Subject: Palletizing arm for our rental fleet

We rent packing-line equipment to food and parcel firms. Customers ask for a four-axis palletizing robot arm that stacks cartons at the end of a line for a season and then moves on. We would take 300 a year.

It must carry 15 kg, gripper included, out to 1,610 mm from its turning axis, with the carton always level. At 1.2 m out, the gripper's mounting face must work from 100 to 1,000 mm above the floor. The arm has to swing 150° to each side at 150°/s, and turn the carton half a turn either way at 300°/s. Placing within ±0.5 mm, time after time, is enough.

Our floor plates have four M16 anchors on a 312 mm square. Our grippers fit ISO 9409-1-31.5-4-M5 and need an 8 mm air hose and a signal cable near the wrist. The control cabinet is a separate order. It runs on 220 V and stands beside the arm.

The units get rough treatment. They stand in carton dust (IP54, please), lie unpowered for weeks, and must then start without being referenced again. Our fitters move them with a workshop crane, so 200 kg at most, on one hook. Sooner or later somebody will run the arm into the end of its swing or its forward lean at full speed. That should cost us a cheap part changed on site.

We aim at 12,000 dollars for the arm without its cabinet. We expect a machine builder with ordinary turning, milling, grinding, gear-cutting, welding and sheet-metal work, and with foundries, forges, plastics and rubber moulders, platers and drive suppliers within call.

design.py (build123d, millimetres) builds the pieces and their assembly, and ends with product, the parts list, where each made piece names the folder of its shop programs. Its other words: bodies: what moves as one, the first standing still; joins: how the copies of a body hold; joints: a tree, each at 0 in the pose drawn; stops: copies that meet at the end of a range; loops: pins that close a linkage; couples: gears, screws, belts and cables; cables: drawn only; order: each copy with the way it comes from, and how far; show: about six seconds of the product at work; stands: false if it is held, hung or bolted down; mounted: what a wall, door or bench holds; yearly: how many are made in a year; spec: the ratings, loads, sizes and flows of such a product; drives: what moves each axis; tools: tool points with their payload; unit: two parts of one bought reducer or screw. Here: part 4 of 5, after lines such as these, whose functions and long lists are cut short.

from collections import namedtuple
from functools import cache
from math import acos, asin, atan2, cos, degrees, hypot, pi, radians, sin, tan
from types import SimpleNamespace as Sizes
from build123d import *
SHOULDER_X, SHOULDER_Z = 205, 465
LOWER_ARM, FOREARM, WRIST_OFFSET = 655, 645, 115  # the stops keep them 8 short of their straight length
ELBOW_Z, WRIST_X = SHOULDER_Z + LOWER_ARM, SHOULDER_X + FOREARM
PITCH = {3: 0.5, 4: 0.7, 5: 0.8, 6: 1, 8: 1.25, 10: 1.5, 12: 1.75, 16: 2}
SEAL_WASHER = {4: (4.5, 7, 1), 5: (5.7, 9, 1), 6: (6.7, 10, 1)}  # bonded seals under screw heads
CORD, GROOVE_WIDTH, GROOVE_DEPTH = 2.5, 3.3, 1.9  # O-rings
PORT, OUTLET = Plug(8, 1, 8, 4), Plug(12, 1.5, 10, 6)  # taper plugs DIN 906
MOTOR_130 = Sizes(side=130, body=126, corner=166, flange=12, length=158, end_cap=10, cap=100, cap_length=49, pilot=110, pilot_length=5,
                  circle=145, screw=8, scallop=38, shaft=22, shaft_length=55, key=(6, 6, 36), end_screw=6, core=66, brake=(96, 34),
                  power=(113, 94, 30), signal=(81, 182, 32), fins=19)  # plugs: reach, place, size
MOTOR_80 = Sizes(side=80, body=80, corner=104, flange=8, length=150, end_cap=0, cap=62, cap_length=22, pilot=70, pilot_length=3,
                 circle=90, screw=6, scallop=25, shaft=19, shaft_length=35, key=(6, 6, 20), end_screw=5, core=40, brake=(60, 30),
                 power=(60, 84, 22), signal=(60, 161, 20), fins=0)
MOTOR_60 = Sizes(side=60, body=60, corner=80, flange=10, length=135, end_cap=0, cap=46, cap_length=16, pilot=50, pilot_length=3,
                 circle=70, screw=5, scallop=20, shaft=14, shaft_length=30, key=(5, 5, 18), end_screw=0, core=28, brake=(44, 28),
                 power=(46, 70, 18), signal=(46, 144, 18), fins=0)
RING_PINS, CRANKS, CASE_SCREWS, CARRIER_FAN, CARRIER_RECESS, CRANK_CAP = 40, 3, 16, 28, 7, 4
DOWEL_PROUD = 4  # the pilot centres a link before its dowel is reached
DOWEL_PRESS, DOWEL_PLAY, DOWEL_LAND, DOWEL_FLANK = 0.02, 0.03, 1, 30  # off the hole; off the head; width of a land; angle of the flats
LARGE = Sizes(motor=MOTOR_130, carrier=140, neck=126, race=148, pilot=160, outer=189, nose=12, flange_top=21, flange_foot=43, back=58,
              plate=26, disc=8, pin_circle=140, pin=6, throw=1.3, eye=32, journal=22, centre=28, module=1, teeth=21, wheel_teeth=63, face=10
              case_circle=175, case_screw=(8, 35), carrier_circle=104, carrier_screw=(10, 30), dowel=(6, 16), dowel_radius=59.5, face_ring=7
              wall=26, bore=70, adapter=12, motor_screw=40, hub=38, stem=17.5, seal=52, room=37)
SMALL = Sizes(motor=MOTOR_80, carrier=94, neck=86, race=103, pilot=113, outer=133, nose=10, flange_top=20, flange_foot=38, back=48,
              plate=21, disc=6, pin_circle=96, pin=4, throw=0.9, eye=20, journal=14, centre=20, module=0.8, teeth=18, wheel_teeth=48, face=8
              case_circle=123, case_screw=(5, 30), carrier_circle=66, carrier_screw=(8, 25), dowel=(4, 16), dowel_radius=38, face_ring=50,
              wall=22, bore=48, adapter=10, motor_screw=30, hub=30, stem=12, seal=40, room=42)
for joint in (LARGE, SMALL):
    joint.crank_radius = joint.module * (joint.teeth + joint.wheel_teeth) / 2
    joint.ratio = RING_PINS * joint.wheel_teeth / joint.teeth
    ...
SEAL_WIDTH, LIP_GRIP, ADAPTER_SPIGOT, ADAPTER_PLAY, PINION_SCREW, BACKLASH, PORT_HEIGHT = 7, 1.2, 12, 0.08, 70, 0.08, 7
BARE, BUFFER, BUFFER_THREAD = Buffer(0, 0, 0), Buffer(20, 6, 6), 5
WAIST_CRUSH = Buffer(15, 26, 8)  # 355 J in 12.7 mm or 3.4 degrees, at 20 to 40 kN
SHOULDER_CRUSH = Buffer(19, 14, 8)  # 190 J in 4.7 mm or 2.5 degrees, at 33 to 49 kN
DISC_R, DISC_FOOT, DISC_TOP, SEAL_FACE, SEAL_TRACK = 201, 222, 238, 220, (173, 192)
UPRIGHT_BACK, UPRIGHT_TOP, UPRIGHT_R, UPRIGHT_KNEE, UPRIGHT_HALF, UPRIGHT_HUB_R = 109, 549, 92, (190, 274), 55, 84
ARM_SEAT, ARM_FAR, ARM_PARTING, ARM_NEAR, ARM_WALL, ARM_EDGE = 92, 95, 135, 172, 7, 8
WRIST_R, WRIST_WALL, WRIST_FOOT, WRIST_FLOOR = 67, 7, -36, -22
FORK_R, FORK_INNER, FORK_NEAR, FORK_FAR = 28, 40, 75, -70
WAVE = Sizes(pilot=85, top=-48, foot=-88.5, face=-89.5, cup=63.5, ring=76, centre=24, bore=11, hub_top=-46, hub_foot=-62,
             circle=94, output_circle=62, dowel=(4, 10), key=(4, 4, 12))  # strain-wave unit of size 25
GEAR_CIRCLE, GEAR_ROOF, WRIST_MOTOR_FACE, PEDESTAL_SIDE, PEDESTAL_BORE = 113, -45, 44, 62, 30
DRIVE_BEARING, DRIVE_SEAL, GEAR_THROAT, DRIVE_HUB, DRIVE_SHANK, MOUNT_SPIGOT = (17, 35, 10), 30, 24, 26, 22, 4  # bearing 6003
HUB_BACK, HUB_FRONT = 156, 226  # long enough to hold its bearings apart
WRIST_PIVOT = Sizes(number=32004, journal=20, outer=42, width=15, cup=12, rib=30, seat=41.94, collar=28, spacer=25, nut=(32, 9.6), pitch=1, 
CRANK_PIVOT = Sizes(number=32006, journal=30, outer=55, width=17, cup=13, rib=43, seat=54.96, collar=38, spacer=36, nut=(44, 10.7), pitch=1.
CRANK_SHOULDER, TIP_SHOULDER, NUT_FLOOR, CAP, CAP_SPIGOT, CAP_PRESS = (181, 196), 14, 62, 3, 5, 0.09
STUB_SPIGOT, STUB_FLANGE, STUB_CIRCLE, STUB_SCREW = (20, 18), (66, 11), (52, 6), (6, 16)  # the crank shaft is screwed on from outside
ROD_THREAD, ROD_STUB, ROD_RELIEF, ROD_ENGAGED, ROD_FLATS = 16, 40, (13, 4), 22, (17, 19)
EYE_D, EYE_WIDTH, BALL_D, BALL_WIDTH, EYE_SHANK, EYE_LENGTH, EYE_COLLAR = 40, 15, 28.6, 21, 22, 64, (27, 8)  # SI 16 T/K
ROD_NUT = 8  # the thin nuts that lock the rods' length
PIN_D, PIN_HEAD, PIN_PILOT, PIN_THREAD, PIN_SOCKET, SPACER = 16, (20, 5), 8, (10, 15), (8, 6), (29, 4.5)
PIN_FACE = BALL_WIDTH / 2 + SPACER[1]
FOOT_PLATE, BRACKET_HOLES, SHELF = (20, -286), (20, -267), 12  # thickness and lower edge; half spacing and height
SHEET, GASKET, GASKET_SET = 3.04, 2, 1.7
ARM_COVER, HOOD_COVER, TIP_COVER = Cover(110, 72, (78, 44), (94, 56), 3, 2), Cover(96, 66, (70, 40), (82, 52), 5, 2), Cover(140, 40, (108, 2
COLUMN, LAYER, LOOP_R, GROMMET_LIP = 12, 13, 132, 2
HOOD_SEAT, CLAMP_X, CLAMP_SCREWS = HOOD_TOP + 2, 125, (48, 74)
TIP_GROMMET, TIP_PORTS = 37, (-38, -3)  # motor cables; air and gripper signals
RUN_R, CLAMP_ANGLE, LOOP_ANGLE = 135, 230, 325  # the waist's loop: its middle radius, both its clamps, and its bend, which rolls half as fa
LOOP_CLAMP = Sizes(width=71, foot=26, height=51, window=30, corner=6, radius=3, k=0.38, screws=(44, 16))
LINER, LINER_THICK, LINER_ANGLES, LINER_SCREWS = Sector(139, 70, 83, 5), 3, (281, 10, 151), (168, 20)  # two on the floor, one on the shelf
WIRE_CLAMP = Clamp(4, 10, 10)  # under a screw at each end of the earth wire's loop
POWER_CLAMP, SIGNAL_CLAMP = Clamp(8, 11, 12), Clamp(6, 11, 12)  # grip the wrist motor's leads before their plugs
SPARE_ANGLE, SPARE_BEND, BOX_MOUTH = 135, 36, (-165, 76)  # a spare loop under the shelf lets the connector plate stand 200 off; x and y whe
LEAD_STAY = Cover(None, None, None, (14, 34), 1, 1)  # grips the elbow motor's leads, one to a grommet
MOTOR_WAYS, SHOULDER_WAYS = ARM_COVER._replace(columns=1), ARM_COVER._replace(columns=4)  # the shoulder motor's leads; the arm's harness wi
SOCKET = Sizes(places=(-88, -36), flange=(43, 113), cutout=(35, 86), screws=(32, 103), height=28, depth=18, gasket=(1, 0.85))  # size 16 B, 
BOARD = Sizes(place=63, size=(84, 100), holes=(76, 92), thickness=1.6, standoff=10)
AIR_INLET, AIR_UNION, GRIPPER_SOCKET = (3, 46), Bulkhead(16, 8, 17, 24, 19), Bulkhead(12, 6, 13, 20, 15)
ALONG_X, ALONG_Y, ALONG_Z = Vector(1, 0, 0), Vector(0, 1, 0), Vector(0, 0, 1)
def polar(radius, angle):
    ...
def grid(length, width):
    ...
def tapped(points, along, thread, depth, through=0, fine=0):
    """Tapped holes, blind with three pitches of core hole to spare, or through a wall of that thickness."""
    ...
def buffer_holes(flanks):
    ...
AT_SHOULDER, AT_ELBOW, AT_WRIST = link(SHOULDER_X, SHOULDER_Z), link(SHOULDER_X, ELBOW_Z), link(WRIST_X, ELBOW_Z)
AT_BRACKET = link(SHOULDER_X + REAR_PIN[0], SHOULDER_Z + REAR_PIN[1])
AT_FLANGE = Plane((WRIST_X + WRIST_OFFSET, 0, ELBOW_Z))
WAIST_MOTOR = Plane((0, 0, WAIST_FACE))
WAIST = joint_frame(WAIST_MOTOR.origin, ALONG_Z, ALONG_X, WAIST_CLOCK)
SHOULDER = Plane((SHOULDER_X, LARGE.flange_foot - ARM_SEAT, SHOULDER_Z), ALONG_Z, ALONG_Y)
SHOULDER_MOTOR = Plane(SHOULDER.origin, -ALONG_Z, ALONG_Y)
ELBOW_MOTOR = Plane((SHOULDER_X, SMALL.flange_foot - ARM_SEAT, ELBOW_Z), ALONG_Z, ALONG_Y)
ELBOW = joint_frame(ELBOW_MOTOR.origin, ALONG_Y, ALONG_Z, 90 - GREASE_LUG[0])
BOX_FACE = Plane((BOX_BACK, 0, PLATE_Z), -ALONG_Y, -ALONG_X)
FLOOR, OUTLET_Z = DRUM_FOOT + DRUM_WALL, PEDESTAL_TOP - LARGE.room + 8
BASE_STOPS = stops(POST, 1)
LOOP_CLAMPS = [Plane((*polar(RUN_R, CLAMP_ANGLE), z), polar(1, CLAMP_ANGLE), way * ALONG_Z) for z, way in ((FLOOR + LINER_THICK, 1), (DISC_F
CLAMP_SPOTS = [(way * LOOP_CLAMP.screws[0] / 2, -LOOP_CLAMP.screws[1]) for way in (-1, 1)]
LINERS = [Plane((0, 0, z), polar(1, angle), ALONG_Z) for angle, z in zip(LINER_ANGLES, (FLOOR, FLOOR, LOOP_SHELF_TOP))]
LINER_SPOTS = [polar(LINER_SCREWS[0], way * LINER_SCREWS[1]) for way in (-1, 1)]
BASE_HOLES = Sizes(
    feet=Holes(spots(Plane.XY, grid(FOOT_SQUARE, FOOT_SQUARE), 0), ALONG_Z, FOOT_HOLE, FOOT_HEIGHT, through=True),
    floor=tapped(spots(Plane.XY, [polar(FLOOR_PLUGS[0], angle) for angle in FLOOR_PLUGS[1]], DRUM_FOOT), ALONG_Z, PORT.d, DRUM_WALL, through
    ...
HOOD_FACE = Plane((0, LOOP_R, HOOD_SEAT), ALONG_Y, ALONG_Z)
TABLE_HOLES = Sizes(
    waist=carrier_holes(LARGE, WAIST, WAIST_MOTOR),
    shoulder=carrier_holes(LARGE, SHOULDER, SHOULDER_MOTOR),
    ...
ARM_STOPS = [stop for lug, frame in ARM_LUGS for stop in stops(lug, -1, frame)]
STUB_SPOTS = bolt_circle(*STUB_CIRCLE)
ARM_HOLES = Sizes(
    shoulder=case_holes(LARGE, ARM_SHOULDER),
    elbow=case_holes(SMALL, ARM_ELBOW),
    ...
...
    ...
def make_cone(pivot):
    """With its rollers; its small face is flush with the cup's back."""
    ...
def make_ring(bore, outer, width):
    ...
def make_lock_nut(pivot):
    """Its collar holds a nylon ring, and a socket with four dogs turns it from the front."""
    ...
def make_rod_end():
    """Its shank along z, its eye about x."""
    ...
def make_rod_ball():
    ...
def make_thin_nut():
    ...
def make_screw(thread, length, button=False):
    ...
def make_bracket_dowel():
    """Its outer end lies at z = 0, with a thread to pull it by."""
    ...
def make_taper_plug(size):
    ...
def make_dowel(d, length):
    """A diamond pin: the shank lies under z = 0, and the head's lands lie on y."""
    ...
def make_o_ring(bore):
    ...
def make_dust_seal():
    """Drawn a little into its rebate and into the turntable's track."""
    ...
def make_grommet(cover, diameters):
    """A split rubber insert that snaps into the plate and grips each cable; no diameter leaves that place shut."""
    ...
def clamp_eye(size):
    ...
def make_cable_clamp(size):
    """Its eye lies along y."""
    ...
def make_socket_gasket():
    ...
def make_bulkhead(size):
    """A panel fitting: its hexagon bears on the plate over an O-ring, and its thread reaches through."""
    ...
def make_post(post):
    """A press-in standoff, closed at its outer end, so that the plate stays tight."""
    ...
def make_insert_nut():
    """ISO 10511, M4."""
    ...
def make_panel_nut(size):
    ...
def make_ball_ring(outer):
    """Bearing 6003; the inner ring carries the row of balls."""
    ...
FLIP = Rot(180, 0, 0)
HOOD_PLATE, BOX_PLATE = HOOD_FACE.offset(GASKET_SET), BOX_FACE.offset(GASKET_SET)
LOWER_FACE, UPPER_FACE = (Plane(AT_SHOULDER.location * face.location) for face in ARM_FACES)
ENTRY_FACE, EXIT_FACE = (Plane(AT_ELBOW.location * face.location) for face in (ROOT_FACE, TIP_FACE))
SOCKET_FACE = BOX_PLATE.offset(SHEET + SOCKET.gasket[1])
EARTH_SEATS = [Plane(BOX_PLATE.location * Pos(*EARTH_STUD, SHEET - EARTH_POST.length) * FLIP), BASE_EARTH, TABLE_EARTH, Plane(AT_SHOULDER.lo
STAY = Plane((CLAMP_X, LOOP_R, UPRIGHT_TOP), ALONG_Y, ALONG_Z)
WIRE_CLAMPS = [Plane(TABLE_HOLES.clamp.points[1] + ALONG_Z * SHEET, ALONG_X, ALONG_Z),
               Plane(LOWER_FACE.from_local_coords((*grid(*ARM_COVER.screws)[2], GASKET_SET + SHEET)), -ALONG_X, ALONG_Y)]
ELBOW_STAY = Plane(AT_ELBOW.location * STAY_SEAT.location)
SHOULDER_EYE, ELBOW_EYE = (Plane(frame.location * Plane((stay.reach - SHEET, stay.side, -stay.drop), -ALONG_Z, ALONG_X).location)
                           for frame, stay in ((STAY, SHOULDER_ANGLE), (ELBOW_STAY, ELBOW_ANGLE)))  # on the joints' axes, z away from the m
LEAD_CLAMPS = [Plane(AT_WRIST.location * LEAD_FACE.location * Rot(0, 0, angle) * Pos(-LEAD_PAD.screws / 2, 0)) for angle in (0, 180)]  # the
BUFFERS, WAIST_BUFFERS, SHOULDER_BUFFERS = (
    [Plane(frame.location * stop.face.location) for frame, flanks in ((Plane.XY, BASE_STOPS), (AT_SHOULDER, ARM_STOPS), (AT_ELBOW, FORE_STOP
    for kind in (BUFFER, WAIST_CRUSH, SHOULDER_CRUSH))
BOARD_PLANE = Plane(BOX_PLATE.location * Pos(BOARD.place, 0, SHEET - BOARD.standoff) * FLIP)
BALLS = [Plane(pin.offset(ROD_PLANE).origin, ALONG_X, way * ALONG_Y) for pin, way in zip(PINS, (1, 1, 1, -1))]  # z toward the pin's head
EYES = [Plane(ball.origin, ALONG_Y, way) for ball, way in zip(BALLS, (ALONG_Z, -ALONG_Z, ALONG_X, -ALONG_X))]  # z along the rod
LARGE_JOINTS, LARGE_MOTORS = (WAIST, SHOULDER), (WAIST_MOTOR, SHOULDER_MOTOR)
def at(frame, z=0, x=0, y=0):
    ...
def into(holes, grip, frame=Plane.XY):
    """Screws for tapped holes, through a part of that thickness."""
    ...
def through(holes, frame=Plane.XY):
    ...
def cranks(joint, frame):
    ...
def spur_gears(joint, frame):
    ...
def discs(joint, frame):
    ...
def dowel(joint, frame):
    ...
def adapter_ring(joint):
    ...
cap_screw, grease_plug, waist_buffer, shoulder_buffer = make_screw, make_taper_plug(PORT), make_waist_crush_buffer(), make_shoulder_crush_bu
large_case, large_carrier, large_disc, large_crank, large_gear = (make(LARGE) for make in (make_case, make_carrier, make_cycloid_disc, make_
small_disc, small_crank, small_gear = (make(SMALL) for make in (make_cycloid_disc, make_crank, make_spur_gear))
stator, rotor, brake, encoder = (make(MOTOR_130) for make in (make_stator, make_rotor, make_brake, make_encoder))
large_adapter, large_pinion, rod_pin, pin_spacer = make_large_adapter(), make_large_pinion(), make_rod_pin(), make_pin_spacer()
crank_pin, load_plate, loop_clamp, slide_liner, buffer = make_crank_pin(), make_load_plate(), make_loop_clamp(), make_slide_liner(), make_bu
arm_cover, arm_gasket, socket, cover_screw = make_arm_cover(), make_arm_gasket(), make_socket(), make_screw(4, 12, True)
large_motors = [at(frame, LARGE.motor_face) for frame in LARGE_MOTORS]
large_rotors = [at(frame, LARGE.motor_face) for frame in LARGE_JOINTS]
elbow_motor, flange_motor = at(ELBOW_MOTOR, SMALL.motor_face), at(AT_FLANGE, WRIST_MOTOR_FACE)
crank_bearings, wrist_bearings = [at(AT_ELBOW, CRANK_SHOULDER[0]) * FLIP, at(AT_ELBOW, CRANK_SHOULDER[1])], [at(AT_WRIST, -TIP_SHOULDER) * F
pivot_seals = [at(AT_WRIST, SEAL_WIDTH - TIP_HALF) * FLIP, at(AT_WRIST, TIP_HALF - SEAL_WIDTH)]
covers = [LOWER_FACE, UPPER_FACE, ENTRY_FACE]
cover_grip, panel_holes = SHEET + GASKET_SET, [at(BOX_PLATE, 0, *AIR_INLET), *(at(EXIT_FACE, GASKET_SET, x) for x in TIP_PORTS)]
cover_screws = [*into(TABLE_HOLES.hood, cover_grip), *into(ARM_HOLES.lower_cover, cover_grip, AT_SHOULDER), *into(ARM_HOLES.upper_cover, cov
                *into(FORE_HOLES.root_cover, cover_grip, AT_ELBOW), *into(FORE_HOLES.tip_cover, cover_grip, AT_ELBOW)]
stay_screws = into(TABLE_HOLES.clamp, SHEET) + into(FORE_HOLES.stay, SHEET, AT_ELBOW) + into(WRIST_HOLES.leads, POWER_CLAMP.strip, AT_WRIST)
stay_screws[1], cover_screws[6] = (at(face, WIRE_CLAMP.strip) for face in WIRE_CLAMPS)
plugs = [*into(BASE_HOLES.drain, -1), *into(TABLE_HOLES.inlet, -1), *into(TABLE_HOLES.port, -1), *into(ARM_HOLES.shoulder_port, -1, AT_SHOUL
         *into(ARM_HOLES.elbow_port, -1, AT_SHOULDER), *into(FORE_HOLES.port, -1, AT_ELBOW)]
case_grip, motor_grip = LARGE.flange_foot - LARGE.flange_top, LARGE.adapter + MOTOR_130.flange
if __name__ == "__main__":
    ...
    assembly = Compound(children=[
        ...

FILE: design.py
        at(AT_WRIST) * make_wrist_housing(),  # Wrist housing
        at(AT_ELBOW) * make_bell_crank(),  # Bell crank
        at(AT_BRACKET) * make_rod_bracket(),  # Rod bracket
        at(EYES[0]) * make_rear_rod(),  # Rear rod
        at(EYES[2]) * make_upper_rod(),  # Upper rod
        *[at(eye) * make_rod_end() for eye in EYES[::2]],  # Rod end
        *[at(ball) * make_rod_ball() for ball in BALLS[::2]],  # Rod end ball
        *[at(eye, EYE_LENGTH) * make_thin_nut() for eye in EYES[::2]],  # Rod nut
        *[at(eye) * make_rod_end() for eye in EYES[1::2]],  # Left-hand rod end
        *[at(ball) * make_rod_ball() for ball in BALLS[1::2]],  # Left-hand rod end ball
        *[at(eye, EYE_LENGTH) * make_thin_nut() for eye in EYES[1::2]],  # Left-hand rod nut
        *[at(ball, BALL_WIDTH / 2) * rod_pin for ball in BALLS[::3]],  # Rod pin
        *[at(ball, BALL_WIDTH / 2) * crank_pin for ball in BALLS[1:3]],  # Crank pin
        *[at(ball, -PIN_FACE) * pin_spacer for ball in BALLS],  # Pin spacer
        *[place * cap_screw(6, 30) for place in into(TABLE_HOLES.pad, FOOT_PLATE[0])],  # Bracket screw
        *[place * cap_screw(6, 25) for place in into(TABLE_HOLES.ledge, SHELF)],  # Shelf screw
        *[place * make_bracket_dowel() for place in into(TABLE_HOLES.dowels, FOOT_PLATE[0])],  # Bracket dowel
        *[at(frame) * large_case for frame in LARGE_JOINTS],  # Large reducer case
        *[at(frame) * large_carrier for frame in LARGE_JOINTS],  # Large reducer carrier
        *[place * large_disc for frame in LARGE_JOINTS for place in discs(LARGE, frame)],  # Large cycloid disc
        *[place * large_crank for frame in LARGE_JOINTS for place in cranks(LARGE, frame)],  # Large reducer crank
        *[place * large_gear for frame in LARGE_JOINTS for place in spur_gears(LARGE, frame)],  # Large spur gear
        *[at(frame) * make_main_bearing(LARGE, 0) for frame in LARGE_JOINTS],  # Large front main bearing
        *[at(frame) * make_main_bearing(LARGE, 1) for frame in LARGE_JOINTS],  # Large rear main bearing
        *[at(frame, -LARGE.nose - 5) * make_seal(LARGE.neck - 2 * LIP_GRIP, LARGE.race, 5) for frame in LARGE_JOINTS],  # Large output seal
        *[at(frame, case_ring(LARGE)[1]) * make_o_ring(case_ring(LARGE)[0]) for frame in LARGE_JOINTS],  # Large case O-ring
        *[at(frame, CORD / 2 - GROOVE_DEPTH) * make_o_ring(LARGE.face_ring) for frame in LARGE_JOINTS],  # Large carrier O-ring
        *[dowel(LARGE, frame) * make_dowel(*LARGE.dowel) for frame in LARGE_JOINTS],  # Large carrier dowel
        *[place * cap_screw(*LARGE.case_screw) for place in into(BASE_HOLES.case, case_grip) + into(ARM_HOLES.shoulder, case_grip, AT_SHOULDER)],  # Large case screw
        *[place * cap_screw(*LARGE.carrier_screw) for place in through(TABLE_HOLES.waist[0]) + through(TABLE_HOLES.shoulder[0])],  # Large carrier screw
        *[at(frame) * large_adapter for frame in LARGE_MOTORS],  # Large motor adapter
        *[at(frame, adapter_ring(LARGE)[1]) * make_o_ring(adapter_ring(LARGE)[0]) for frame in LARGE_MOTORS],  # Large adapter O-ring
        *[at(frame, adapter_profile(LARGE).seal) * make_seal(LARGE.hub, LARGE.seal) for frame in LARGE_MOTORS],  # Large pinion seal
        *[place * stator for place in large_motors],  # Large motor stator
        *[place * rotor for place in large_rotors],  # Large motor rotor
        *[place * brake for place in large_motors],  # Large motor brake
        *[place * encoder for place in large_motors],  # Large motor encoder
        *[at(frame) * large_pinion for frame in LARGE_JOINTS],  # Large pinion
        *[at(frame, -LARGE.pinion_end) * FLIP * make_ring(*SEAL_WASHER[MOTOR_130.end_screw]) for frame in LARGE_JOINTS],  # Large pinion washer
        *[at(frame, -LARGE.pinion_end - 1) * FLIP * cap_screw(MOTOR_130.end_screw, PINION_SCREW) for frame in LARGE_JOINTS],  # Large pinion screw
        *[place * cap_screw(MOTOR_130.screw, LARGE.motor_screw) for place in into(TABLE_HOLES.waist[1], motor_grip) + into(TABLE_HOLES.shoulder[1], motor_grip)],  # Large motor screw
        at(ELBOW) * make_case(SMALL),  # Small reducer case
        at(ELBOW) * make_carrier(SMALL),  # Small reducer carrier
        *[place * small_disc for place in discs(SMALL, ELBOW)],  # Small cycloid disc
        *[place * small_crank for place in cranks(SMALL, ELBOW)],  # Small reducer crank
        *[place * small_gear for place in spur_gears(SMALL, ELBOW)],  # Small spur gear
        at(ELBOW) * make_main_bearing(SMALL, 0),  # Small front main bearing
        at(ELBOW) * make_main_bearing(SMALL, 1),  # Small rear main bearing
        at(ELBOW, -SMALL.nose - 5) * make_seal(SMALL.neck - 2 * LIP_GRIP, SMALL.race, 5),  # Small output seal
        at(ELBOW, case_ring(SMALL)[1]) * make_o_ring(case_ring(SMALL)[0]),  # Small case O-ring
        at(ELBOW, CORD / 2 - GROOVE_DEPTH) * make_o_ring(SMALL.face_ring),  # Small carrier O-ring
        dowel(SMALL, ELBOW) * make_dowel(*SMALL.dowel),  # Small dowel
        *[place * cap_screw(*SMALL.case_screw) for place in into(ARM_HOLES.elbow, SMALL.flange_foot - SMALL.flange_top, AT_SHOULDER)],  # Small case screw
        *[at(AT_ELBOW) * at(floor) * load_plate for floor in LOAD_SEATS],  # Load plate
        *[place * cap_screw(*SMALL.carrier_screw) for place in into(FORE_HOLES.elbow[0], SHEET, AT_ELBOW)],  # Small carrier screw
        at(ELBOW_MOTOR) * make_small_adapter(),  # Small motor adapter
        at(ELBOW_MOTOR, adapter_ring(SMALL)[1]) * make_o_ring(adapter_ring(SMALL)[0]),  # Small adapter O-ring
        at(ELBOW_MOTOR, adapter_profile(SMALL).seal) * make_seal(SMALL.hub, SMALL.seal),  # Small pinion seal
        elbow_motor * make_stator(MOTOR_80),  # Elbow motor stator
        at(ELBOW, SMALL.motor_face) * make_rotor(MOTOR_80),  # Elbow motor rotor
        elbow_motor * make_brake(MOTOR_80),  # Elbow motor brake
        elbow_motor * make_encoder(MOTOR_80),  # Elbow motor encoder
        at(ELBOW) * make_small_pinion(),  # Small pinion
        at(ELBOW, -SMALL.pinion_end) * FLIP * make_ring(*SEAL_WASHER[MOTOR_80.end_screw]),  # Small pinion washer
        at(ELBOW, -SMALL.pinion_end - 1) * FLIP * cap_screw(MOTOR_80.end_screw, PINION_SCREW),  # Small pinion screw
        *[place * cap_screw(MOTOR_80.screw, SMALL.motor_screw) for place in into(FORE_HOLES.elbow[1], SMALL.adapter + MOTOR_80.flange, AT_ELBOW)],  # Elbow motor screw
        at(AT_ELBOW) * make_crank_shaft(),  # Crank shaft
        at(AT_ELBOW, sum(STUB_GROOVE[1:]) / 2) * make_o_ring(2 * STUB_GROOVE[0]),  # Crank shaft O-ring
        *[place * cap_screw(*STUB_SCREW) for place in through(STUB_HOLES, AT_ELBOW)],  # Crank shaft screw
        at(AT_WRIST) * make_wrist_shaft(),  # Wrist shaft
        at(AT_WRIST, TIP_CONE) * make_wrist_spacer(),  # Wrist spacer
        at(AT_ELBOW, CRANK_SHOULDER[0]) * make_crank_cone_spacer(),  # Crank cone spacer
        at(AT_WRIST, -TIP_SHOULDER) * make_wrist_cone_spacer(),  # Wrist cone spacer
        *[place * make_cup(CRANK_PIVOT) for place in crank_bearings],  # Crank bearing cup
        *[place * make_cone(CRANK_PIVOT) for place in crank_bearings],  # Crank bearing cone
        at(AT_ELBOW, HUB_BACK + SEAL_WIDTH) * FLIP * make_seal(CRANK_PIVOT.collar, CRANK_PIVOT.outer),  # Crank seal
        at(AT_ELBOW, CRANK_CONES[1]) * make_lock_nut(CRANK_PIVOT),  # Crank lock nut
        *[place * make_cup(WRIST_PIVOT) for place in wrist_bearings],  # Taper bearing cup
        *[place * make_cone(WRIST_PIVOT) for place in wrist_bearings],  # Taper bearing cone
        *[place * make_seal(WRIST_PIVOT.collar, WRIST_PIVOT.outer) for place in pivot_seals],  # Pivot seal
        at(AT_WRIST, NUT_FLOOR) * make_lock_nut(WRIST_PIVOT),  # Lock nut
        at(AT_ELBOW, HUB_FRONT) * make_crank_cap(),  # Crank cap
        at(AT_WRIST, FORK_NEAR) * make_wrist_cap(),  # Wrist cap
        at(AT_FLANGE) * make_wrist_gear_housing(),  # Wrist gear housing
        at(AT_FLANGE) * make_wrist_motor_mount(),  # Wrist motor mount
        at(AT_FLANGE) * make_wrist_drive_shaft(),  # Wrist drive shaft
        at(AT_FLANGE) * make_key(),  # Drive key
        at(AT_FLANGE, WAVE.hub_foot - 1) * make_ring(4.3, 16, 1),  # Drive washer
        at(AT_FLANGE, WAVE.hub_foot - 1) * FLIP * cap_screw(4, 10),  # Drive screw
        at(AT_FLANGE, BEARING_FOOT) * make_ball_ring(True),  # Drive bearing outer ring
        at(AT_FLANGE, BEARING_FOOT) * make_ball_ring(False),  # Drive bearing inner ring
        at(AT_FLANGE, BEARING_FOOT - SEAL_WIDTH) * make_seal(DRIVE_BEARING[0], DRIVE_SEAL, 6),  # Drive seal
        at(AT_FLANGE) * make_circular_spline(),  # Circular spline
        at(AT_FLANGE) * make_flexspline(),  # Flexspline
        at(AT_FLANGE) * make_wave_generator(),  # Wave generator
        at(AT_FLANGE, WAVE_RING[1]) * make_o_ring(WAVE_RING[0]),  # Wave unit O-ring
        at(AT_FLANGE, sum(TOOL_GROOVE[1:]) / 2) * make_o_ring(2 * TOOL_GROOVE[0]),  # Flange O-ring
        at(AT_FLANGE) * make_tool_flange(),  # Tool flange
        at(AT_FLANGE, WAVE.face, *OUTPUT_DOWEL) * make_dowel(*WAVE.dowel),  # Flange dowel
        *[place * cap_screw(5, 12) for place in through(TOOL_HOLES.output, AT_FLANGE)],  # Flange screw
        *[place * cap_screw(4, 45) for place in through(GEAR_HOLES.unit, AT_FLANGE)],  # Wave unit screw
        *[place * cap_screw(4, 16) for place in through(GEAR_HOLES.flange, AT_FLANGE)],  # Gear housing screw
        flange_motor * make_stator(MOTOR_60),  # Wrist motor stator
        flange_motor * make_rotor(MOTOR_60),  # Wrist motor rotor
        flange_motor * make_brake(MOTOR_60),  # Wrist motor brake
        flange_motor * make_encoder(MOTOR_60),  # Wrist motor encoder
        *[place * cap_screw(MOTOR_60.screw, 90) for place in into(GEAR_HOLES.motor, WRIST_MOTOR_FACE - WRIST_FLOOR + MOTOR_60.flange, AT_FLANGE)],  # Wrist motor screw
        *[place * grease_plug for place in plugs],  # Grease plug
        *[place * grease_plug for place in into(BASE_HOLES.floor, -1)],  # Floor plug
        into(BASE_HOLES.outlet, -2)[0] * make_taper_plug(OUTLET),  # Outlet plug
        Location() * make_dust_seal(),  # Dust seal
        *[at(face) * buffer for face in BUFFERS],  # Buffer
        *[at(face) * waist_buffer for face in WAIST_BUFFERS],  # Waist crush buffer
        *[at(face) * shoulder_buffer for face in SHOULDER_BUFFERS],  # Shoulder crush buffer
        *[at(floor) * slide_liner for floor in LINERS],  # Slide liner
        *[at(floor, LINER_THICK, *spot) * cover_screw for floor in LINERS for spot in LINER_SPOTS],  # Liner screw
        *[at(face) * loop_clamp for face in LOOP_CLAMPS],  # Loop clamp
        *[at(face, LOOP_CLAMP.window, 0, -SHEET) * Rot(-90, 0, 0) * make_grommet(HOOD_COVER, [6, 10, 6, 8, 6, 8, 6, 8, 6, 10]) for face in LOOP_CLAMPS],  # Clamp grommet

        *[at(face, SHEET, *spot) * make_screw(5, 12, True) for face in LOOP_CLAMPS for spot in CLAMP_SPOTS],  # Clamp screw
        at(ELBOW_STAY) * make_elbow_stay(),  # Elbow stay
        at(ELBOW_STAY, 0, LEAD_PLACES[0]) * make_grommet(LEAD_STAY, [8]),  # Power lead grommet
        at(ELBOW_STAY, 0, LEAD_PLACES[1]) * make_grommet(LEAD_STAY, [6]),  # Encoder lead grommet
        at(HOOD_FACE, GASKET_SET - GASKET) * make_hood_gasket(),  # Hood gasket
        at(HOOD_PLATE) * make_hood_cover(),  # Hood cover
        at(HOOD_PLATE) * make_grommet(HOOD_COVER, [6, 10, 6, 8, 6, 8, 6, 8, 6, 10]),  # Hood grommet
        at(STAY) * make_cable_stay(),  # Cable stay
        at(STAY, 0, 2 * COLUMN) * make_grommet(MOTOR_WAYS, [6, 10]),  # Stay grommet
        at(SHOULDER_EYE) * make_grommet(SHOULDER_WAYS, [0, WIRE_CLAMP.bore, 6, 8, 6, 8, 6, 8]),  # Shoulder grommet
        *[at(face, GASKET_SET - GASKET) * arm_gasket for face in covers],  # Arm gasket
        *[at(face, GASKET_SET) * arm_cover for face in covers],  # Arm cover
        *[place * make_grommet(ARM_COVER, [8, 6, 8, 6, 8, 6]) for place in (at(LOWER_FACE, GASKET_SET), at(UPPER_FACE, GASKET_SET), at(ELBOW_EYE))],  # Arm grommet
        at(ENTRY_FACE, GASKET_SET) * make_grommet(ARM_COVER, [0, 0, 8, 6, 8, 6]),  # Forearm grommet
        at(EXIT_FACE, GASKET_SET - GASKET) * make_tip_gasket(),  # Tip gasket
        at(EXIT_FACE, GASKET_SET) * make_tip_cover(),  # Tip cover
        at(EXIT_FACE, GASKET_SET, TIP_GROMMET) * make_grommet(TIP_COVER, [6, 8]),  # Tip grommet
        *[place * make_bulkhead(AIR_UNION) for place in panel_holes[:2]],  # Air fitting
        *[place * Pos(0, 0, SHEET + GROOVE_DEPTH - CORD / 2) * make_o_ring(AIR_UNION.ring) for place in panel_holes[:2]],  # Fitting O-ring
        *[place * Pos(0, 0, -3) * make_panel_nut(AIR_UNION) for place in panel_holes[:2]],  # Fitting nut
        panel_holes[2] * make_bulkhead(GRIPPER_SOCKET),  # Gripper socket
        panel_holes[2] * Pos(0, 0, SHEET + GROOVE_DEPTH - CORD / 2) * make_o_ring(GRIPPER_SOCKET.ring),  # Panel O-ring
        panel_holes[2] * Pos(0, 0, -3) * make_panel_nut(GRIPPER_SOCKET),  # Panel nut
        *[place * cover_screw for place in cover_screws],  # Cover screw
        *[place * make_screw(5, 12, True) for place in stay_screws],  # Stay screw
        *[at(face) * make_cable_clamp(WIRE_CLAMP) for face in WIRE_CLAMPS],  # Wire clamp
        at(LEAD_CLAMPS[0]) * make_cable_clamp(POWER_CLAMP),  # Power lead clamp
        at(LEAD_CLAMPS[1]) * make_cable_clamp(SIGNAL_CLAMP),  # Encoder lead clamp
        at(BOX_FACE, GASKET_SET - GASKET) * make_box_gasket(),  # Box gasket
        at(BOX_PLATE) * make_connector_plate(),  # Connector plate
        *[place * make_screw(5, 12, True) for place in into(BASE_HOLES.plate, cover_grip)],  # Plate screw
        *[at(SOCKET_FACE, -SOCKET.gasket[0], x) * make_socket_gasket() for x in SOCKET.places],  # Socket gasket
        at(SOCKET_FACE, 0, SOCKET.places[0]) * Rot(0, 0, 180) * socket,  # Power socket
        at(SOCKET_FACE, 0, SOCKET.places[1]) * socket,  # Signal socket
        *[at(SOCKET_FACE, 4, *spot) * make_ring(*SEAL_WASHER[4]) for spot in SOCKET_SCREWS],  # Socket washer
        *[at(SOCKET_FACE, 5, *spot) * make_screw(4, 16, True) for spot in SOCKET_SCREWS],  # Socket screw
        *[at(BOX_PLATE, 0, *spot) * FLIP * make_insert_nut() for spot in SOCKET_SCREWS],  # Socket nut
        at(BOX_PLATE, 0, *EARTH_STUD) * make_post(EARTH_POST),  # Earth post
        *[at(face) * make_ring(5.3, 10, 1) for face in EARTH_SEATS],  # Earth lug
        *[at(face, 1) * make_ring(5.3, 10, 0.6) for face in EARTH_SEATS],  # Earth washer
        *[at(face, 1.6) * cap_screw(5, 8) for face in EARTH_SEATS],  # Earth screw
        *[at(BOX_PLATE, 0, *spot) * make_post(STANDOFF) for spot in BOARD_SCREWS],  # Standoff
        at(BOARD_PLANE) * make_battery_board(),  # Battery board
        *[at(BOARD_PLANE, BOARD.thickness, *spot) * cap_screw(3, 6) for spot in grid(*BOARD.holes)],  # Board screw
    ])


# The product's lists
RED, PALE, MOTOR_GREY = "#d4201f paint", "#d2d3d2 paint", "#808183 paint"
IRON, CAST_ALUMINIUM, ALUMINIUM, SOFT_ALUMINIUM, SHAFT_STEEL = "ductile iron", "aluminium A356", "aluminium 6061-T6", "aluminium 1050-H14", "alloy steel 42CrMo4"
LARGE_REDUCER, SMALL_REDUCER = "cycloidal reducer size 80, 120:1, 784 N m", "cycloidal reducer size 25, 106.7:1, 245 N m"
WAVE_UNIT = "strain wave reducer unit size 25, 50:1, 39 N m, with crossed-roller bearing"
DRIVE_BALLS = "sealed deep-groove ball bearing 6003-2RS, 17 x 35 x 10"
UP, DOWN, FRONT, REAR, FAR, NEAR = [0, 0, 1], [0, 0, -1], [1, 0, 0], [-1, 0, 0], [0, 1, 0], [0, -1, 0]


def one(*names):
    return [f"{name}-1" for name in names]


def copies(name, first, last=None):
    return [f"{name}-{k}" for k in range(first, (last or first) + 1)]


def made(name, material, finish, **more):
    return {name: {"folder": name.lower().replace(" ", "_"), "material": material, "finish": finish, **more}}


def bought(name, finish="steel", material="steel", **more):
    return {"bought": name, "finish": finish, "material": material, **more}


def rubber(name, **more):
    return bought(name, "black rubber", "rubber NBR", **more)


def sealing_washer(screw):
    return bought("bonded sealing washer %g x %g x %g, steel with an NBR lip" % SEAL_WASHER[screw], "zinc steel", grams={4: 0.16, 5: 0.27, 6: 0.3}[screw])


def diamond_pin(d, length):
    return bought(f"diamond locating pin {d} x {length}, hardened, shank m6, head {d - DOWEL_PLAY:g} x {DOWEL_PROUD}", grams=round(0.0055 * d * d * length, 1))


def thread(male, d, pitch, start, end):
    return {"male": male, "d": d, "pitch": pitch, "from": [0, 0, start], "to": [0, 0, end]}


def threads(*patterns):
    return [{"male": False, "d": h.tap, "pitch": h.pitch, "from": list(p), "to": list(p + h.along * h.tap_depth)} for h in patterns for p in h.points]


def motor_pieces(name, title, motor, grams):
    ends = threads(tapped([Vector(0, 0, -motor.shaft_length)], ALONG_Z, motor.end_screw, 18)) if motor.end_screw else []
    return {f"{name} stator": bought(title, MOTOR_GREY, "aluminium", grams=grams[0]), f"{name} rotor": bought(title, grams=grams[1], threads=ends),
            f"{name} brake": bought(title, "blackened steel", grams=grams[2]), f"{name} encoder": bought(title, MOTOR_GREY, "aluminium", grams=grams[3])}


def joint_pieces(size, title, joint, grams):
    ring = lambda bore: {"bought": f"ORING {bore:g}x{CORD}"}
    return {f"{size} reducer case": bought(title, "blackened steel", grams=grams[0]), f"{size} reducer carrier": bought(title, grams=grams[1], threads=threads(carrier_thread(joint))),
            f"{size} cycloid disc": bought(title, grams=grams[2]), f"{size} reducer crank": bought(title, grams=grams[3]), f"{size} spur gear": bought(title, grams=grams[4]),
            f"{size} front main bearing": bought(title, grams=grams[5]), f"{size} rear main bearing": bought(title, grams=grams[5]), f"{size} output seal": rubber(title, grams=grams[6]),
            f"{size} case O-ring": ring(case_ring(joint)[0]), f"{size} carrier O-ring": ring(joint.face_ring), f"{size} adapter O-ring": ring(adapter_ring(joint)[0]),
            f"{size} case screw": {"bought": "ISO4762 M%dx%d" % joint.case_screw}, f"{size} carrier screw": {"bought": "ISO4762 M%dx%d" % joint.carrier_screw},
            f"{size} pinion screw": {"bought": f"ISO4762 M{joint.motor.end_screw}x{PINION_SCREW}"}, f"{size} pinion washer": sealing_washer(joint.motor.end_screw),
            f"{size} pinion seal": rubber(f"shaft seal {joint.hub} x {joint.seal} x {SEAL_WIDTH} NBR", grams=12),
            **made(f"{size} motor adapter", ALUMINIUM, "aluminium"), **made(f"{size} pinion", "case-hardening steel 16MnCr5", "steel")}


def pivot_pieces(pivot, names, grams):
    """Cup, cone, seal and lock nut."""
    title = f"taper roller bearing {pivot.number}, {pivot.journal} x {pivot.outer} x {pivot.width}"
    return dict(zip(names, (bought(title, grams=grams[0]), bought(title, grams=grams[1]), rubber(f"shaft seal {pivot.collar} x {pivot.outer} x {SEAL_WIDTH} NBR", grams=grams[2]),
                            bought(f"self-locking slotted nut GUK {pivot.journal} x {pivot.pitch}, with nylon ring", grams=grams[3], threads=[thread(False, pivot.journal, pivot.pitch, 0, pivot.nut[1])]))))


def stud(start, size):
    return [thread(True, BUFFER_THREAD, PITCH[BUFFER_THREAD], start, -size.stud)]


def reducer(size, k):
    """The copies of the k-th reducer of that size: what stays with the case, and what turns in it."""
    return ([f"{size} {part}-{k}" for part in ("reducer case", "front main bearing", "rear main bearing", "output seal")],
            [f"{size} reducer carrier-{k}", *copies(f"{size} cycloid disc", 2 * k - 1, 2 * k), *copies(f"{size} reducer crank", 3 * k - 2, 3 * k), *copies(f"{size} spur gear", 3 * k - 2, 3 * k)])


def put(names, way=None, travel=0):
    return {"put": [names] if isinstance(names, str) else names, **({"from": way, "travel": travel} if way else {})}


def stretch(name):
    return {"put": [name], "in_place": "opened"}


def group(name, steps, way, travel):
    return [{"group": name, "steps": steps}, put("@" + name, way, travel)]


def opposite(way):
    return [-v for v in way]


def main_joint(name, size, k, joint, frame, motor, carrier_body, sense):
    """Bodies, joints, couples, joins and assembly steps of one cycloidal joint. sense: how the case turns on the carrier as the joint rises."""
    way, (case, inner) = [round(v) for v in frame.z_dir], reducer(size, k)
    part = lambda what: f"{size} {what}-{k}"
    unit = [f"{motor} {what}-{k}" for what in ("stator", "rotor", "brake", "encoder")]
    dowel_pin = "Small dowel-1" if joint is SMALL else f"Large carrier dowel-{k}"
    screws = Sizes(case=copies(f"{size} case screw", 16 * k - 15, 16 * k), carrier=copies(f"{size} carrier screw", 9 * k - 8, 9 * k), motor=copies(f"{motor} screw", 4 * k - 3, 4 * k))
    hinge = lambda what, on, x=0, y=0: {"name": f"{name} {what}", "type": "hinge", "on": on, "moves": f"{name} {what}", "at": list(frame.from_local_coords((x, y, -joint.plate))), "axis": way}
    wheels, shafts, gears = inner[1:3], inner[3:6], inner[6:]
    return Sizes(
        on_case=[*case, part("case O-ring"), *screws.case],
        on_carrier=[inner[0], part("carrier O-ring"), dowel_pin, *screws.carrier, part("motor adapter"), part("adapter O-ring"), part("pinion seal"), unit[0], *unit[2:], *screws.motor],
        bodies={f"{name} rotor": [unit[1], part("pinion"), part("pinion washer"), part("pinion screw")], **{f"{name} crank {n + 1}": [shafts[n], gears[n]] for n in range(CRANKS)},
                **{f"{name} disc {n + 1}": [wheels[n]] for n in (0, 1)}},
        joints=[hinge("rotor", carrier_body), *(hinge(f"crank {n + 1}", carrier_body, *centre) for n, centre in enumerate(crank_spots(joint))),
                *(hinge(f"disc {n + 1}", f"{name} crank 1", joint.crank_radius + side * joint.throw) for n, side in enumerate((1, -1)))],
        couples=[{"follows": f"{name} disc 1", "drive": name, "ratio": -sense * RING_PINS, "between": [wheels[0], case[0]], "unit": True},
                 {"follows": f"{name} disc 2", "drive": name, "ratio": -sense * RING_PINS, "between": [wheels[1], case[0]], "unit": True},
                 *({"follows": f"{name} crank {n + 1}", "drive": f"{name} disc 1", "ratio": -1, "between": [shafts[n], wheels[0]], "unit": True} for n in range(CRANKS)),
                 {"follows": f"{name} rotor", "drive": f"{name} crank 1", "ratio": -joint.wheel_teeth / joint.teeth, "between": [part("pinion"), gears[0]]}],
        joins=[[part("pinion seal"), part("motor adapter"), "press"], [dowel_pin, f"{carrier_body.capitalize()}-1", "press"]],
        fit_dowel=put(dowel_pin, opposite(way), 20),
        fit_reducer=[*group(f"{name} reducer", [put(case + inner), stretch(part("case O-ring")), put(part("carrier O-ring"), way, 10)], way, 100),
                     put(screws.case, way, 45)],
        fit_motor=[put(screws.carrier, way, 50),
                   *group(f"{name} adapter", [put(part("motor adapter")), stretch(part("adapter O-ring")), put(part("pinion seal"), way, 20)], way, 60),
                   *group(f"{name} motor", [put(unit), put(part("pinion"), opposite(way), 60), put(part("pinion washer"), opposite(way), 10),
                                            put(part("pinion screw"), opposite(way), 80)], way, 130),
                   put(screws.motor, way, joint.motor.length + 50)],
        drive={"joint": name, "by": unit[:2], "brake": True})


def fit_bulkhead(name, way):
    kind, k = "Fitting" if name.startswith("Air") else "Panel", name[-1]
    return [put(f"{kind} O-ring-{k}", way, 10), put(name, way, 20), put(f"{kind} nut-{k}", opposite(way), 15)]


def fit_buffers(*numbers, name="Buffer", faces=BUFFERS):
    return [put(f"{name}-{k}", list(faces[k - 1].z_dir), 12) for k in numbers]


def fit_loop_clamp(k, way):
    return [*group(f"loop clamp {k}", [put(f"Loop clamp-{k}"), put(f"Clamp grommet-{k}", list(LOOP_CLAMPS[k - 1].y_dir), 10)], way, 210 if way == UP else 30),
            put(copies("Clamp screw", 2 * k - 1, 2 * k), way, 20)]


def earth(k):
    return [f"Earth {part}-{k}" for part in ("lug", "washer", "screw")]


def fit_earth(k, way):
    return [put(part, way, 15) for part in earth(k)]


def cover_steps(cover, gasket, grommet, screws, way, fittings=()):
    return [put(gasket, way, 10), *group(cover, [put(cover), put(grommet, way, 10), *(step for name in fittings for step in fit_bulkhead(name, way))], way, 20), put(screws, way, 20)]


def rod_steps(name, k, way, side):
    ends = [[f"{hand} end-{k}", f"{hand} end ball-{k}"] for hand in ("Rod", "Left-hand rod")]
    return group(name, [put(name + "-1"), put(f"Rod nut-{k}", opposite(way), 35), put(ends[0], opposite(way), 25), put(f"Left-hand rod nut-{k}", way, 35), put(ends[1], way, 25)], side, 60)


waist = main_joint("waist", "Large", 1, LARGE, WAIST, "Large motor", "turntable", -1)
shoulder = main_joint("shoulder", "Large", 2, LARGE, SHOULDER, "Large motor", "turntable", -1)
elbow = main_joint("elbow", "Small", 1, SMALL, ELBOW, "Elbow motor", "forearm", 1)
BALL_COPIES = ["Rod end ball-1", "Left-hand rod end ball-1", "Rod end ball-2", "Left-hand rod end ball-2"]
PIN_COPIES = ["Rod pin-1", "Crank pin-1", "Crank pin-2", "Rod pin-2"]
ON_PIN = [[ball, pin, f"Pin spacer-{k}"] for k, (ball, pin) in enumerate(zip(BALL_COPIES, PIN_COPIES), 1)]
WRIST_MOTOR = one("Wrist motor stator", "Wrist motor rotor", "Wrist motor brake", "Wrist motor encoder")
STUB_SCREWS = copies("Crank shaft screw", 1, len(STUB_SPOTS))
POSTS = [*copies("Standoff", 1, 4), "Earth post-1"]
ROD_END, LEFT_ROD_END = "rod end bearing SI 16 T/K, 16 mm, female M16", "rod end bearing SIL 16 T/K, 16 mm, female M16 left-hand"
PIN_THREADS = [thread(True, PIN_THREAD[0], PITCH[PIN_THREAD[0]], -PIN_SHANK - 3, PIN_END)]
EYE_THREAD = [thread(False, ROD_THREAD, PITCH[ROD_THREAD], EYE_LENGTH, EYE_LENGTH - 28)]


def rod_threads(centres):
    return [thread(True, ROD_THREAD, PITCH[ROD_THREAD], tip, tip + way * (ROD_STUB - ROD_RELIEF[1])) for tip, way in ((ROD_START, 1), (centres - ROD_START, -1))]


def pivot(name, on, moves, place, axis=NEAR, **more):
    return {"name": name, "type": "hinge", "on": on, "moves": moves, "at": list(place), "axis": axis, **more}


def bearing(name, k):
    return [f"{name} bearing cup-{k}", f"{name} bearing cone-{k}"]


# Harness: five columns of two layers, motor cables and the air hose in one layer, encoder and signal cables in the other
FLOOR_RUN, TOP_RUN, RISE = FLOOR + LINER_THICK + 12, DISC_FOOT - LOOP_CLAMP.window, 43
POWER_LAYER, SIGNAL_LAYER = -LAYER / 2, LAYER / 2
EYE_GRIP, EYE_BEND, NESTING = 4, 40, 6  # straight on each side of a stay's flange; the middle radius before the shoulder's; from one column's turn to the next
UNDER_RUN, BEHIND_MOTOR, BESIDE_STAY = 345, 152, 60  # z under the shoulder's motor; y past the elbow motor's end, and x from its stay's middle


def node(body, point, heading):
    return [body, [round(v, 2) for v in point], [round(v, 4) for v in Vector(heading).normalized()]]


def round_the_drum(body, radius, angle, z, way):
    return node(body, (*polar(radius, angle), z), polar(way, angle + 90))


def through_the_clamp(body, face, across, height):
    return [node(body, face.from_local_coords((across, y, height)), face.y_dir) for y in (-SHEET - 8, 8)]


def through_the_base(start, column, layer):
    """From the box in a spare loop to the floor's clamp, along the liners, up in a loop that rolls as the waist turns, back to the disc's clamp and out through the hood's cover."""
    across, half, height = (column - 2) * COLUMN, (TOP_RUN - FLOOR_RUN) / 2 - layer, LOOP_CLAMP.window + layer
    r, clamp_z, bend = RUN_R + across, FLOOR + LINER_THICK + height, SPARE_BEND - layer
    mouth = Vector(BOX_MOUTH[0], BOX_MOUTH[1] + across, clamp_z + 2 * bend)
    path = [node("base", start, FRONT)]
    if start.Y < 20:
        path.append(node("base", (start + mouth) / 2 - ALONG_X * across / 2, (0, mouth.Y - start.Y, mouth.Z - start.Z)))
    path += [node("base", mouth, FRONT), round_the_drum("base", r, SPARE_ANGLE, mouth.Z, -1), node("base", (*polar(r, SPARE_ANGLE - degrees(bend / r)), clamp_z + bend), DOWN)]
    path += [round_the_drum("base", r, angle, clamp_z, 1) for angle in (SPARE_ANGLE, 180)]
    path += through_the_clamp("base", LOOP_CLAMPS[0], across, height)
    path += [round_the_drum("base", r, angle, FLOOR_RUN + layer, 1) for angle in (CLAMP_ANGLE + 45, LOOP_ANGLE)]
    path.append(node("base", (*polar(r, LOOP_ANGLE + degrees(half / r)), (TOP_RUN + FLOOR_RUN) / 2), UP))
    path += [round_the_drum("turntable", r, angle, TOP_RUN - layer, -1) for angle in (LOOP_ANGLE, CLAMP_ANGLE + 45)]
    path += through_the_clamp("turntable", LOOP_CLAMPS[1], across, height)
    path += [round_the_drum("turntable", r, angle, TOP_RUN - layer, -1) for angle in (180, 125)]
    return path + [node("turntable", (layer, LOOP_R + across, z), UP) for z in (TOP_RUN + RISE + 10, HOOD_SEAT + 9)]


def to_the_stay(column, layer):
    y = LOOP_R + (column - 2) * COLUMN
    return [node("turntable", (CLAMP_X / 2 + layer, y, 385 - layer), (1, 0, 0.8)), node("turntable", (CLAMP_X + layer, y, 480), UP), node("turntable", (CLAMP_X + layer, y, UPRIGHT_TOP + 8), UP)]


def through_the_eye(body, eye, across, layer, spare, way):
    """Through a stay's grommet on the joint's axis, outward (1) or inward; spare: how much further out the loop's turn starts."""
    return [node(body, eye.from_local_coords((across, layer, z)), eye.z_dir * way) for z in (-EYE_GRIP, SHEET + EYE_GRIP + spare)[::way]]


def over_the_shoulder(column, layer):
    """From the hood under the motor, out along the axis, and back over the motor in a free loop."""
    across, bend = (column - 2) * COLUMN, EYE_BEND - (column - 2) * COLUMN
    inner, outer = through_the_eye("turntable", SHOULDER_EYE, across + COLUMN / 2, -layer, NESTING * column, 1)
    centre = Vector(inner[1]) - ALONG_Z * bend
    rise = [node("turntable", centre + (0, *polar(bend, angle)), (0, *polar(1, angle - 90))) for angle in (180, 135)]
    return [node("turntable", (CLAMP_X / 2, LOOP_R + across, UNDER_RUN - layer), FRONT), *rise, inner, outer,
            node("lower arm", (LOWER_FACE.origin.X + layer, outer[1][1], LOWER_FACE.origin.Z + across), NEAR)]


def through_the_lower_arm(column, layer):
    across = (column - 2) * COLUMN
    (x, low), (upper_x, high) = ((face.origin.X + layer, face.origin.Z + way * across) for face, way in ((LOWER_FACE, 1), (UPPER_FACE, -1)))
    deep, bend = -ARM_PARTING - 12 + across, 52 - across
    return [node("lower arm", (x, 12 - ARM_SEAT, low), NEAR), node("lower arm", (x, deep + bend, low), NEAR),
            node("lower arm", (x, deep, low + bend), UP), node("lower arm", (upper_x, deep, high - bend), UP), node("lower arm", (upper_x, deep + bend, high), FAR),
            node("lower arm", (upper_x, 12 - ARM_SEAT, high), FAR)]


def under_the_elbow(column, layer):
    """Out past the motor's end in a free loop, and in along the axis."""
    across = (column - 2) * COLUMN
    outer, inner = through_the_eye("forearm", ELBOW_EYE, across, layer, NESTING * column, -1)
    return [node("lower arm", (UPPER_FACE.origin.X + layer, outer[1][1], UPPER_FACE.origin.Z - across), FAR), outer, inner]


def round_the_stay(place, layer):
    """From the elbow's axis down beside the stay, and up through the grommet before a plug."""
    side, (below, above) = layer / SIGNAL_LAYER, (ELBOW_STAY.from_local_coords((place, 0, z)) for z in (SHEET + 10, -4))
    beside = Vector(SHOULDER_X + side * BESIDE_STAY, BEHIND_MOTOR, below.Z)
    span = below - beside
    return [node("forearm", (SHOULDER_X + side * BESIDE_STAY * 0.7, BEHIND_MOTOR, ELBOW_Z - 56), (side * 0.7, 0, -1)), node("forearm", beside, DOWN),
            node("forearm", beside + span / 2 - ALONG_Z * span.length / 2, span), node("forearm", below, -ELBOW_STAY.z_dir), node("forearm", above, -ELBOW_STAY.z_dir)]


def through_the_forearm(column, layer, exit_x):
    x, z, y = ENTRY_FACE.origin.X + (3 - column) * COLUMN, ELBOW_Z - layer, -14
    lane, stacked = ELBOW_Z - layer * (1 if column == 2 else 2.5), ELBOW_Z - layer * (1 if (column == 2) == (layer < 0) else 3.5)
    return [node("forearm", (SHOULDER_X + 75 + layer / 2, BEHIND_MOTOR - 5 + layer, stacked), (1, -0.3, 0)),
            node("forearm", (x, ENTRY_FACE.origin.Y + 12, z), NEAR), node("forearm", (x, y + 40, z), NEAR), node("forearm", (x + 42, y, lane), FRONT),
            node("forearm", (exit_x - 55, y, lane), FRONT), node("forearm", (exit_x, EXIT_FACE.origin.Y - 6, ELBOW_Z), FAR)]


def gripped(body, face, size, way):
    """Through a cable clamp's eye."""
    reach, height = clamp_eye(size)
    return [node(body, face.from_local_coords((reach, y * way, height)), face.y_dir * way) for y in (-size.width / 2 - 2, size.width / 2 + 2)]


def plug_side(frame, face, plug_sizes):
    reach, place, size = plug_sizes
    return frame.from_local_coords((size / 2 - reach - 2, size / 2, face + place))


def plug_end(frame, face, plug_sizes):
    return frame.from_local_coords((-plug_sizes[0], 0, face + plug_sizes[1]))

def harness():
    socket = lambda which, k: SOCKET_FACE.from_local_coords((SOCKET.places[which], 30 - 20 * k, -SOCKET.depth))
    header = lambda name: BOARD_PLANE.from_local_coords((*BOARD_PARTS[name], BOARD.thickness + 7))
    cables = []
    for layer, kind, finish in ((POWER_LAYER, "power", "black rubber"), (SIGNAL_LAYER, "signal", "black rubber")):
        power = kind == "power"
        start = lambda axis: socket(0, (0, 3, 1, 2)[axis - 1]) if power else header(f"J{axis}")
        ends = [getattr(motor, kind) for motor in (MOTOR_130, MOTOR_80, MOTOR_60)]
        side, tip = plug_side(WAIST_MOTOR, LARGE.motor_face, ends[0]), EXIT_FACE.origin.X + TIP_GROMMET + (COLUMN / 2 if power else -COLUMN / 2)
        y = LOOP_R - 2 * COLUMN
        first = through_the_base(start(1), 0, layer) + [node("turntable", (layer, y, side.Z - 44), UP), node("turntable", (layer - 44, y, side.Z), REAR),
                                                        node("turntable", (side.X, y - 55, side.Z), NEAR), node("turntable", side, NEAR)]
        top = plug_end(SHOULDER_MOTOR, LARGE.motor_face, ends[0])
        foot_of_arch = Vector(CLAMP_X + layer, LOOP_R + 2 * COLUMN, max(top.Z, UPRIGHT_TOP + 8))
        span = Vector(top.X, top.Y, foot_of_arch.Z) - foot_of_arch
        second = through_the_base(start(2), 4, layer) + to_the_stay(4, layer) + [node("turntable", foot_of_arch + span / 2 + ALONG_Z * span.length / 2, span), node("turntable", top, DOWN)]
        under = plug_end(ELBOW_MOTOR, SMALL.motor_face, ends[1])
        third = through_the_base(start(3), 1, layer) + over_the_shoulder(1, layer) + through_the_lower_arm(1, layer) + under_the_elbow(1, layer) + [
            *round_the_stay(LEAD_PLACES[not power], layer), node("forearm", under, UP)]
        last = plug_side(AT_FLANGE, WRIST_MOTOR_FACE, ends[2])
        fourth = through_the_base(start(4), 2, layer) + over_the_shoulder(2, layer) + through_the_lower_arm(2, layer) + under_the_elbow(2, layer) + through_the_forearm(2, layer, tip) + [
            node("forearm", (tip, EXIT_FACE.origin.Y + 12, ELBOW_Z), FAR), node("wrist", (WRIST_X - 15, 135 + layer, ELBOW_Z - 8), (1, 0, -0.15)),
            *gripped("wrist", LEAD_CLAMPS[not power], POWER_CLAMP if power else SIGNAL_CLAMP, -1 if power else 1),
            node("wrist", (last.X + 22 + layer, 72, last.Z - 50), (-0.1, -0.1, 1)), node("wrist", last, NEAR)]
        inlet = BOX_PLATE.from_local_coords((*AIR_INLET, -7)) if power else socket(1, 3)
        service = (through_the_base(inlet, 3, layer) + over_the_shoulder(3, layer) + through_the_lower_arm(3, layer) + under_the_elbow(3, layer)
                   + through_the_forearm(3, layer, EXIT_FACE.origin.X + TIP_PORTS[not power]))
        cables += [{"d": d if power else 6, "finish": finish, "through": path} for d, path in ((10, first), (10, second), (8, third), (8, fourth))]
        cables.append({"d": 8 if power else 6, "finish": "blue plastic" if power else finish, "through": service})
    plate_lug, base_lug, table_lug, arm_lug = (face.from_local_coords((0, way * 4.5, 1)) for face, way in zip(EARTH_SEATS, (1, -1, 1, -1)))
    cables.append({"d": 3.5, "finish": "yellow plastic", "through": [
        node("base", plate_lug, (1, 0, -0.4)), node("base", (-215, -45, 32), NEAR), node("base", (-190, -85, 40), FRONT), node("base", (-172, -45, 68), (0, 1, 0.4)),
        round_the_drum("base", 160, 145, 85, -1), node("base", (*polar(136, 135), 85), polar(-1, 135)), round_the_drum("base", 116, 150, 85, 1), node("base", (-122, 12, 105), (0, -1, 1)),
        node("base", base_lug, (1, -0.2, 0.4))]})
    inner, outer = through_the_eye("turntable", SHOULDER_EYE, -1.5 * COLUMN, -POWER_LAYER, 0, 1)
    beside = LOWER_FACE.origin + (POWER_LAYER - LAYER, 0, -COLUMN)
    cables.append({"d": WIRE_CLAMP.bore, "finish": "yellow plastic", "through": [  # its loop is laced to the harness's
        node("turntable", table_lug, (0, 1, 0.9)), *gripped("turntable", WIRE_CLAMPS[0], WIRE_CLAMP, 1), node("turntable", (CLAMP_X + 28, LOOP_R + 2 * COLUMN, UPRIGHT_TOP + 8), (0.2, 1, 0)),
        node("turntable", Vector(inner[1]) + (-5, -30, 40), (0.2, 0, -1)), inner, outer, *(node("lower arm", (beside.X, y, beside.Z), NEAR) for y in (outer[1][1], -40)),
        *gripped("lower arm", WIRE_CLAMPS[1], WIRE_CLAMP, -1), node("lower arm", arm_lug, (1, -0.15, 0.2))]})
    for d, finish, a, b in ((7, "black rubber", socket(1, 0), header("J5")), (3.5, "yellow plastic", socket(0, 3.4), plate_lug)):
        cables.append({"d": d, "finish": finish, "through": [node("base", a, FRONT), node("base", (a + b) / 2 + ALONG_X * (b - a).length * 0.42, b - a), node("base", b, REAR)]})
    return cables


product = {
    "name": "Four-axis palletizing robot arm, 15 kg, 1,610 mm reach",
    "yearly": 300,
    "pieces": {
        **made("Base", IRON, RED, threads=threads(*buffer_holes(BASE_STOPS))), **made("Turntable", IRON, PALE),
        **made("Lower arm", IRON, RED, threads=threads(*buffer_holes(ARM_STOPS))), **made("Forearm", CAST_ALUMINIUM, RED),
        **made("Wrist housing", CAST_ALUMINIUM, RED, threads=threads(WRIST_HOLES.pin)), **made("Bell crank", IRON, RED, threads=threads(CRANK_HOLES)),
        **made("Rod bracket", IRON, RED, threads=threads(BRACKET_DRILLING.pin)),
        **made("Rear rod", "steel C45", RED, threads=rod_threads(LOWER_ARM)), **made("Upper rod", "steel C45", RED, threads=rod_threads(FOREARM)),
        **made("Rod pin", SHAFT_STEEL, "zinc steel", threads=PIN_THREADS), **made("Crank pin", SHAFT_STEEL, RED, threads=PIN_THREADS),
        **made("Pin spacer", "steel C45", "zinc steel"), **made("Wrist spacer", SHAFT_STEEL, "steel"),
        **made("Crank cone spacer", SHAFT_STEEL, "steel"), **made("Wrist cone spacer", SHAFT_STEEL, "steel"), **made("Load plate", "structural steel S355", "zinc steel"),
        **made("Crank shaft", SHAFT_STEEL, RED, threads=[thread(True, CRANK_PIVOT.journal, CRANK_PIVOT.pitch, CRANK_CONES[1] - 1, STUB_END)]),
        **made("Wrist shaft", SHAFT_STEEL, "blackened steel", threads=[thread(True, WRIST_PIVOT.journal, WRIST_PIVOT.pitch, NUT_FLOOR - 1, SHAFT_END)]),
        **made("Waist crush buffer", SOFT_ALUMINIUM, RED, threads=stud(-CRUSH_RELIEF[1], WAIST_CRUSH)),
        **made("Shoulder crush buffer", SOFT_ALUMINIUM, RED, threads=stud(-CRUSH_RELIEF[1], SHOULDER_CRUSH)),
        **made("Crank cap", ALUMINIUM, RED), **made("Wrist cap", ALUMINIUM, RED), **made("Wrist gear housing", ALUMINIUM, RED), **made("Wrist motor mount", ALUMINIUM, RED),
        **made("Wrist drive shaft", SHAFT_STEEL, "steel"), **made("Tool flange", "steel C45", "zinc steel"),
        **made("Connector plate", "steel DC01", RED), **made("Arm cover", "steel DC01", RED), **made("Tip cover", "steel DC01", RED),
        **made("Hood cover", "steel DC01", PALE), **made("Cable stay", "steel DC01", PALE), **made("Elbow stay", "steel DC01", RED),
        **made("Loop clamp", "steel DC01", PALE), **made("Slide liner", "acetal (POM)", "white plastic"),
        **made("Box gasket", "rubber NBR", "black rubber"), **made("Arm gasket", "rubber NBR", "black rubber"), **made("Tip gasket", "rubber NBR", "black rubber"),
        **made("Hood gasket", "rubber NBR", "black rubber"), **made("Battery board", "FR4", "green plastic"),
        **joint_pieces("Large", LARGE_REDUCER, LARGE, (3100, 3200, 580, 230, 190, 270, 40)), **joint_pieces("Small", SMALL_REDUCER, SMALL, (1350, 1270, 220, 80, 60, 150, 20)),
        **motor_pieces("Large motor", "AC servo motor 130 mm, 220 V 2 kW, 7.7 N m, with thermal protector, 24 V 12 N m brake and 17-bit absolute encoder", MOTOR_130, (5200, 2300, 1400, 400)),
        **motor_pieces("Elbow motor", "AC servo motor 80 mm, 220 V 1 kW, 3.2 N m, with thermal protector, 24 V 3.2 N m brake and 17-bit absolute encoder", MOTOR_80, (2200, 900, 550, 150)),
        **motor_pieces("Wrist motor", "AC servo motor 60 mm, 220 V 400 W, 1.27 N m, with thermal protector, 24 V 1.3 N m brake and 17-bit absolute encoder", MOTOR_60, (1000, 400, 300, 100)),
        "Circular spline": bought(WAVE_UNIT, grams=850, threads=threads(WAVE_THREAD)), "Flexspline": bought(WAVE_UNIT, grams=500, threads=threads(OUTPUT_THREAD)),
        "Wave generator": bought(WAVE_UNIT, grams=170),
        "Rod end": bought(ROD_END, "zinc steel", grams=175, threads=EYE_THREAD), "Rod end ball": bought(ROD_END, grams=50),
        "Left-hand rod end": bought(LEFT_ROD_END, "zinc steel", grams=175, threads=EYE_THREAD), "Left-hand rod end ball": bought(LEFT_ROD_END, grams=50),
        "Rod nut": {"bought": "ISO4035 M16"},
        "Left-hand rod nut": bought("thin nut M16 left-hand, DIN 439", "zinc steel", grams=18, threads=[thread(False, ROD_THREAD, PITCH[ROD_THREAD], 0, ROD_NUT)]),
        **pivot_pieces(WRIST_PIVOT, ("Taper bearing cup", "Taper bearing cone", "Pivot seal", "Lock nut"), (35, 65, 9, 30)),
        **pivot_pieces(CRANK_PIVOT, ("Crank bearing cup", "Crank bearing cone", "Crank seal", "Crank lock nut"), (58, 114, 14, 55)),
        "Drive seal": rubber("shaft seal 17 x 30 x 6 NBR", grams=5), "Dust seal": rubber("axial lip seal 358 x 368 x 8 NBR", grams=45),
        "Drive bearing outer ring": bought(DRIVE_BALLS, grams=22), "Drive bearing inner ring": bought(DRIVE_BALLS, grams=17),
        "Drive key": bought("parallel key DIN 6885 A 4 x 4 x 12", grams=1.4), "Drive washer": bought("washer 4.3 x 16 x 1", grams=1.5),
        "Earth lug": bought("ring terminal M5 for 2.5 to 6 mm2", "tin", "copper", grams=0.5),
        "Wave unit O-ring": {"bought": f"ORING {WAVE_RING[0]:g}x{CORD}"}, "Flange O-ring": {"bought": f"ORING {2 * TOOL_GROOVE[0]:g}x{CORD}"},
        "Crank shaft O-ring": {"bought": f"ORING {2 * STUB_GROOVE[0]:g}x{CORD}"},
        "Large carrier dowel": diamond_pin(*LARGE.dowel), "Small dowel": diamond_pin(*SMALL.dowel), "Flange dowel": diamond_pin(*WAVE.dowel),
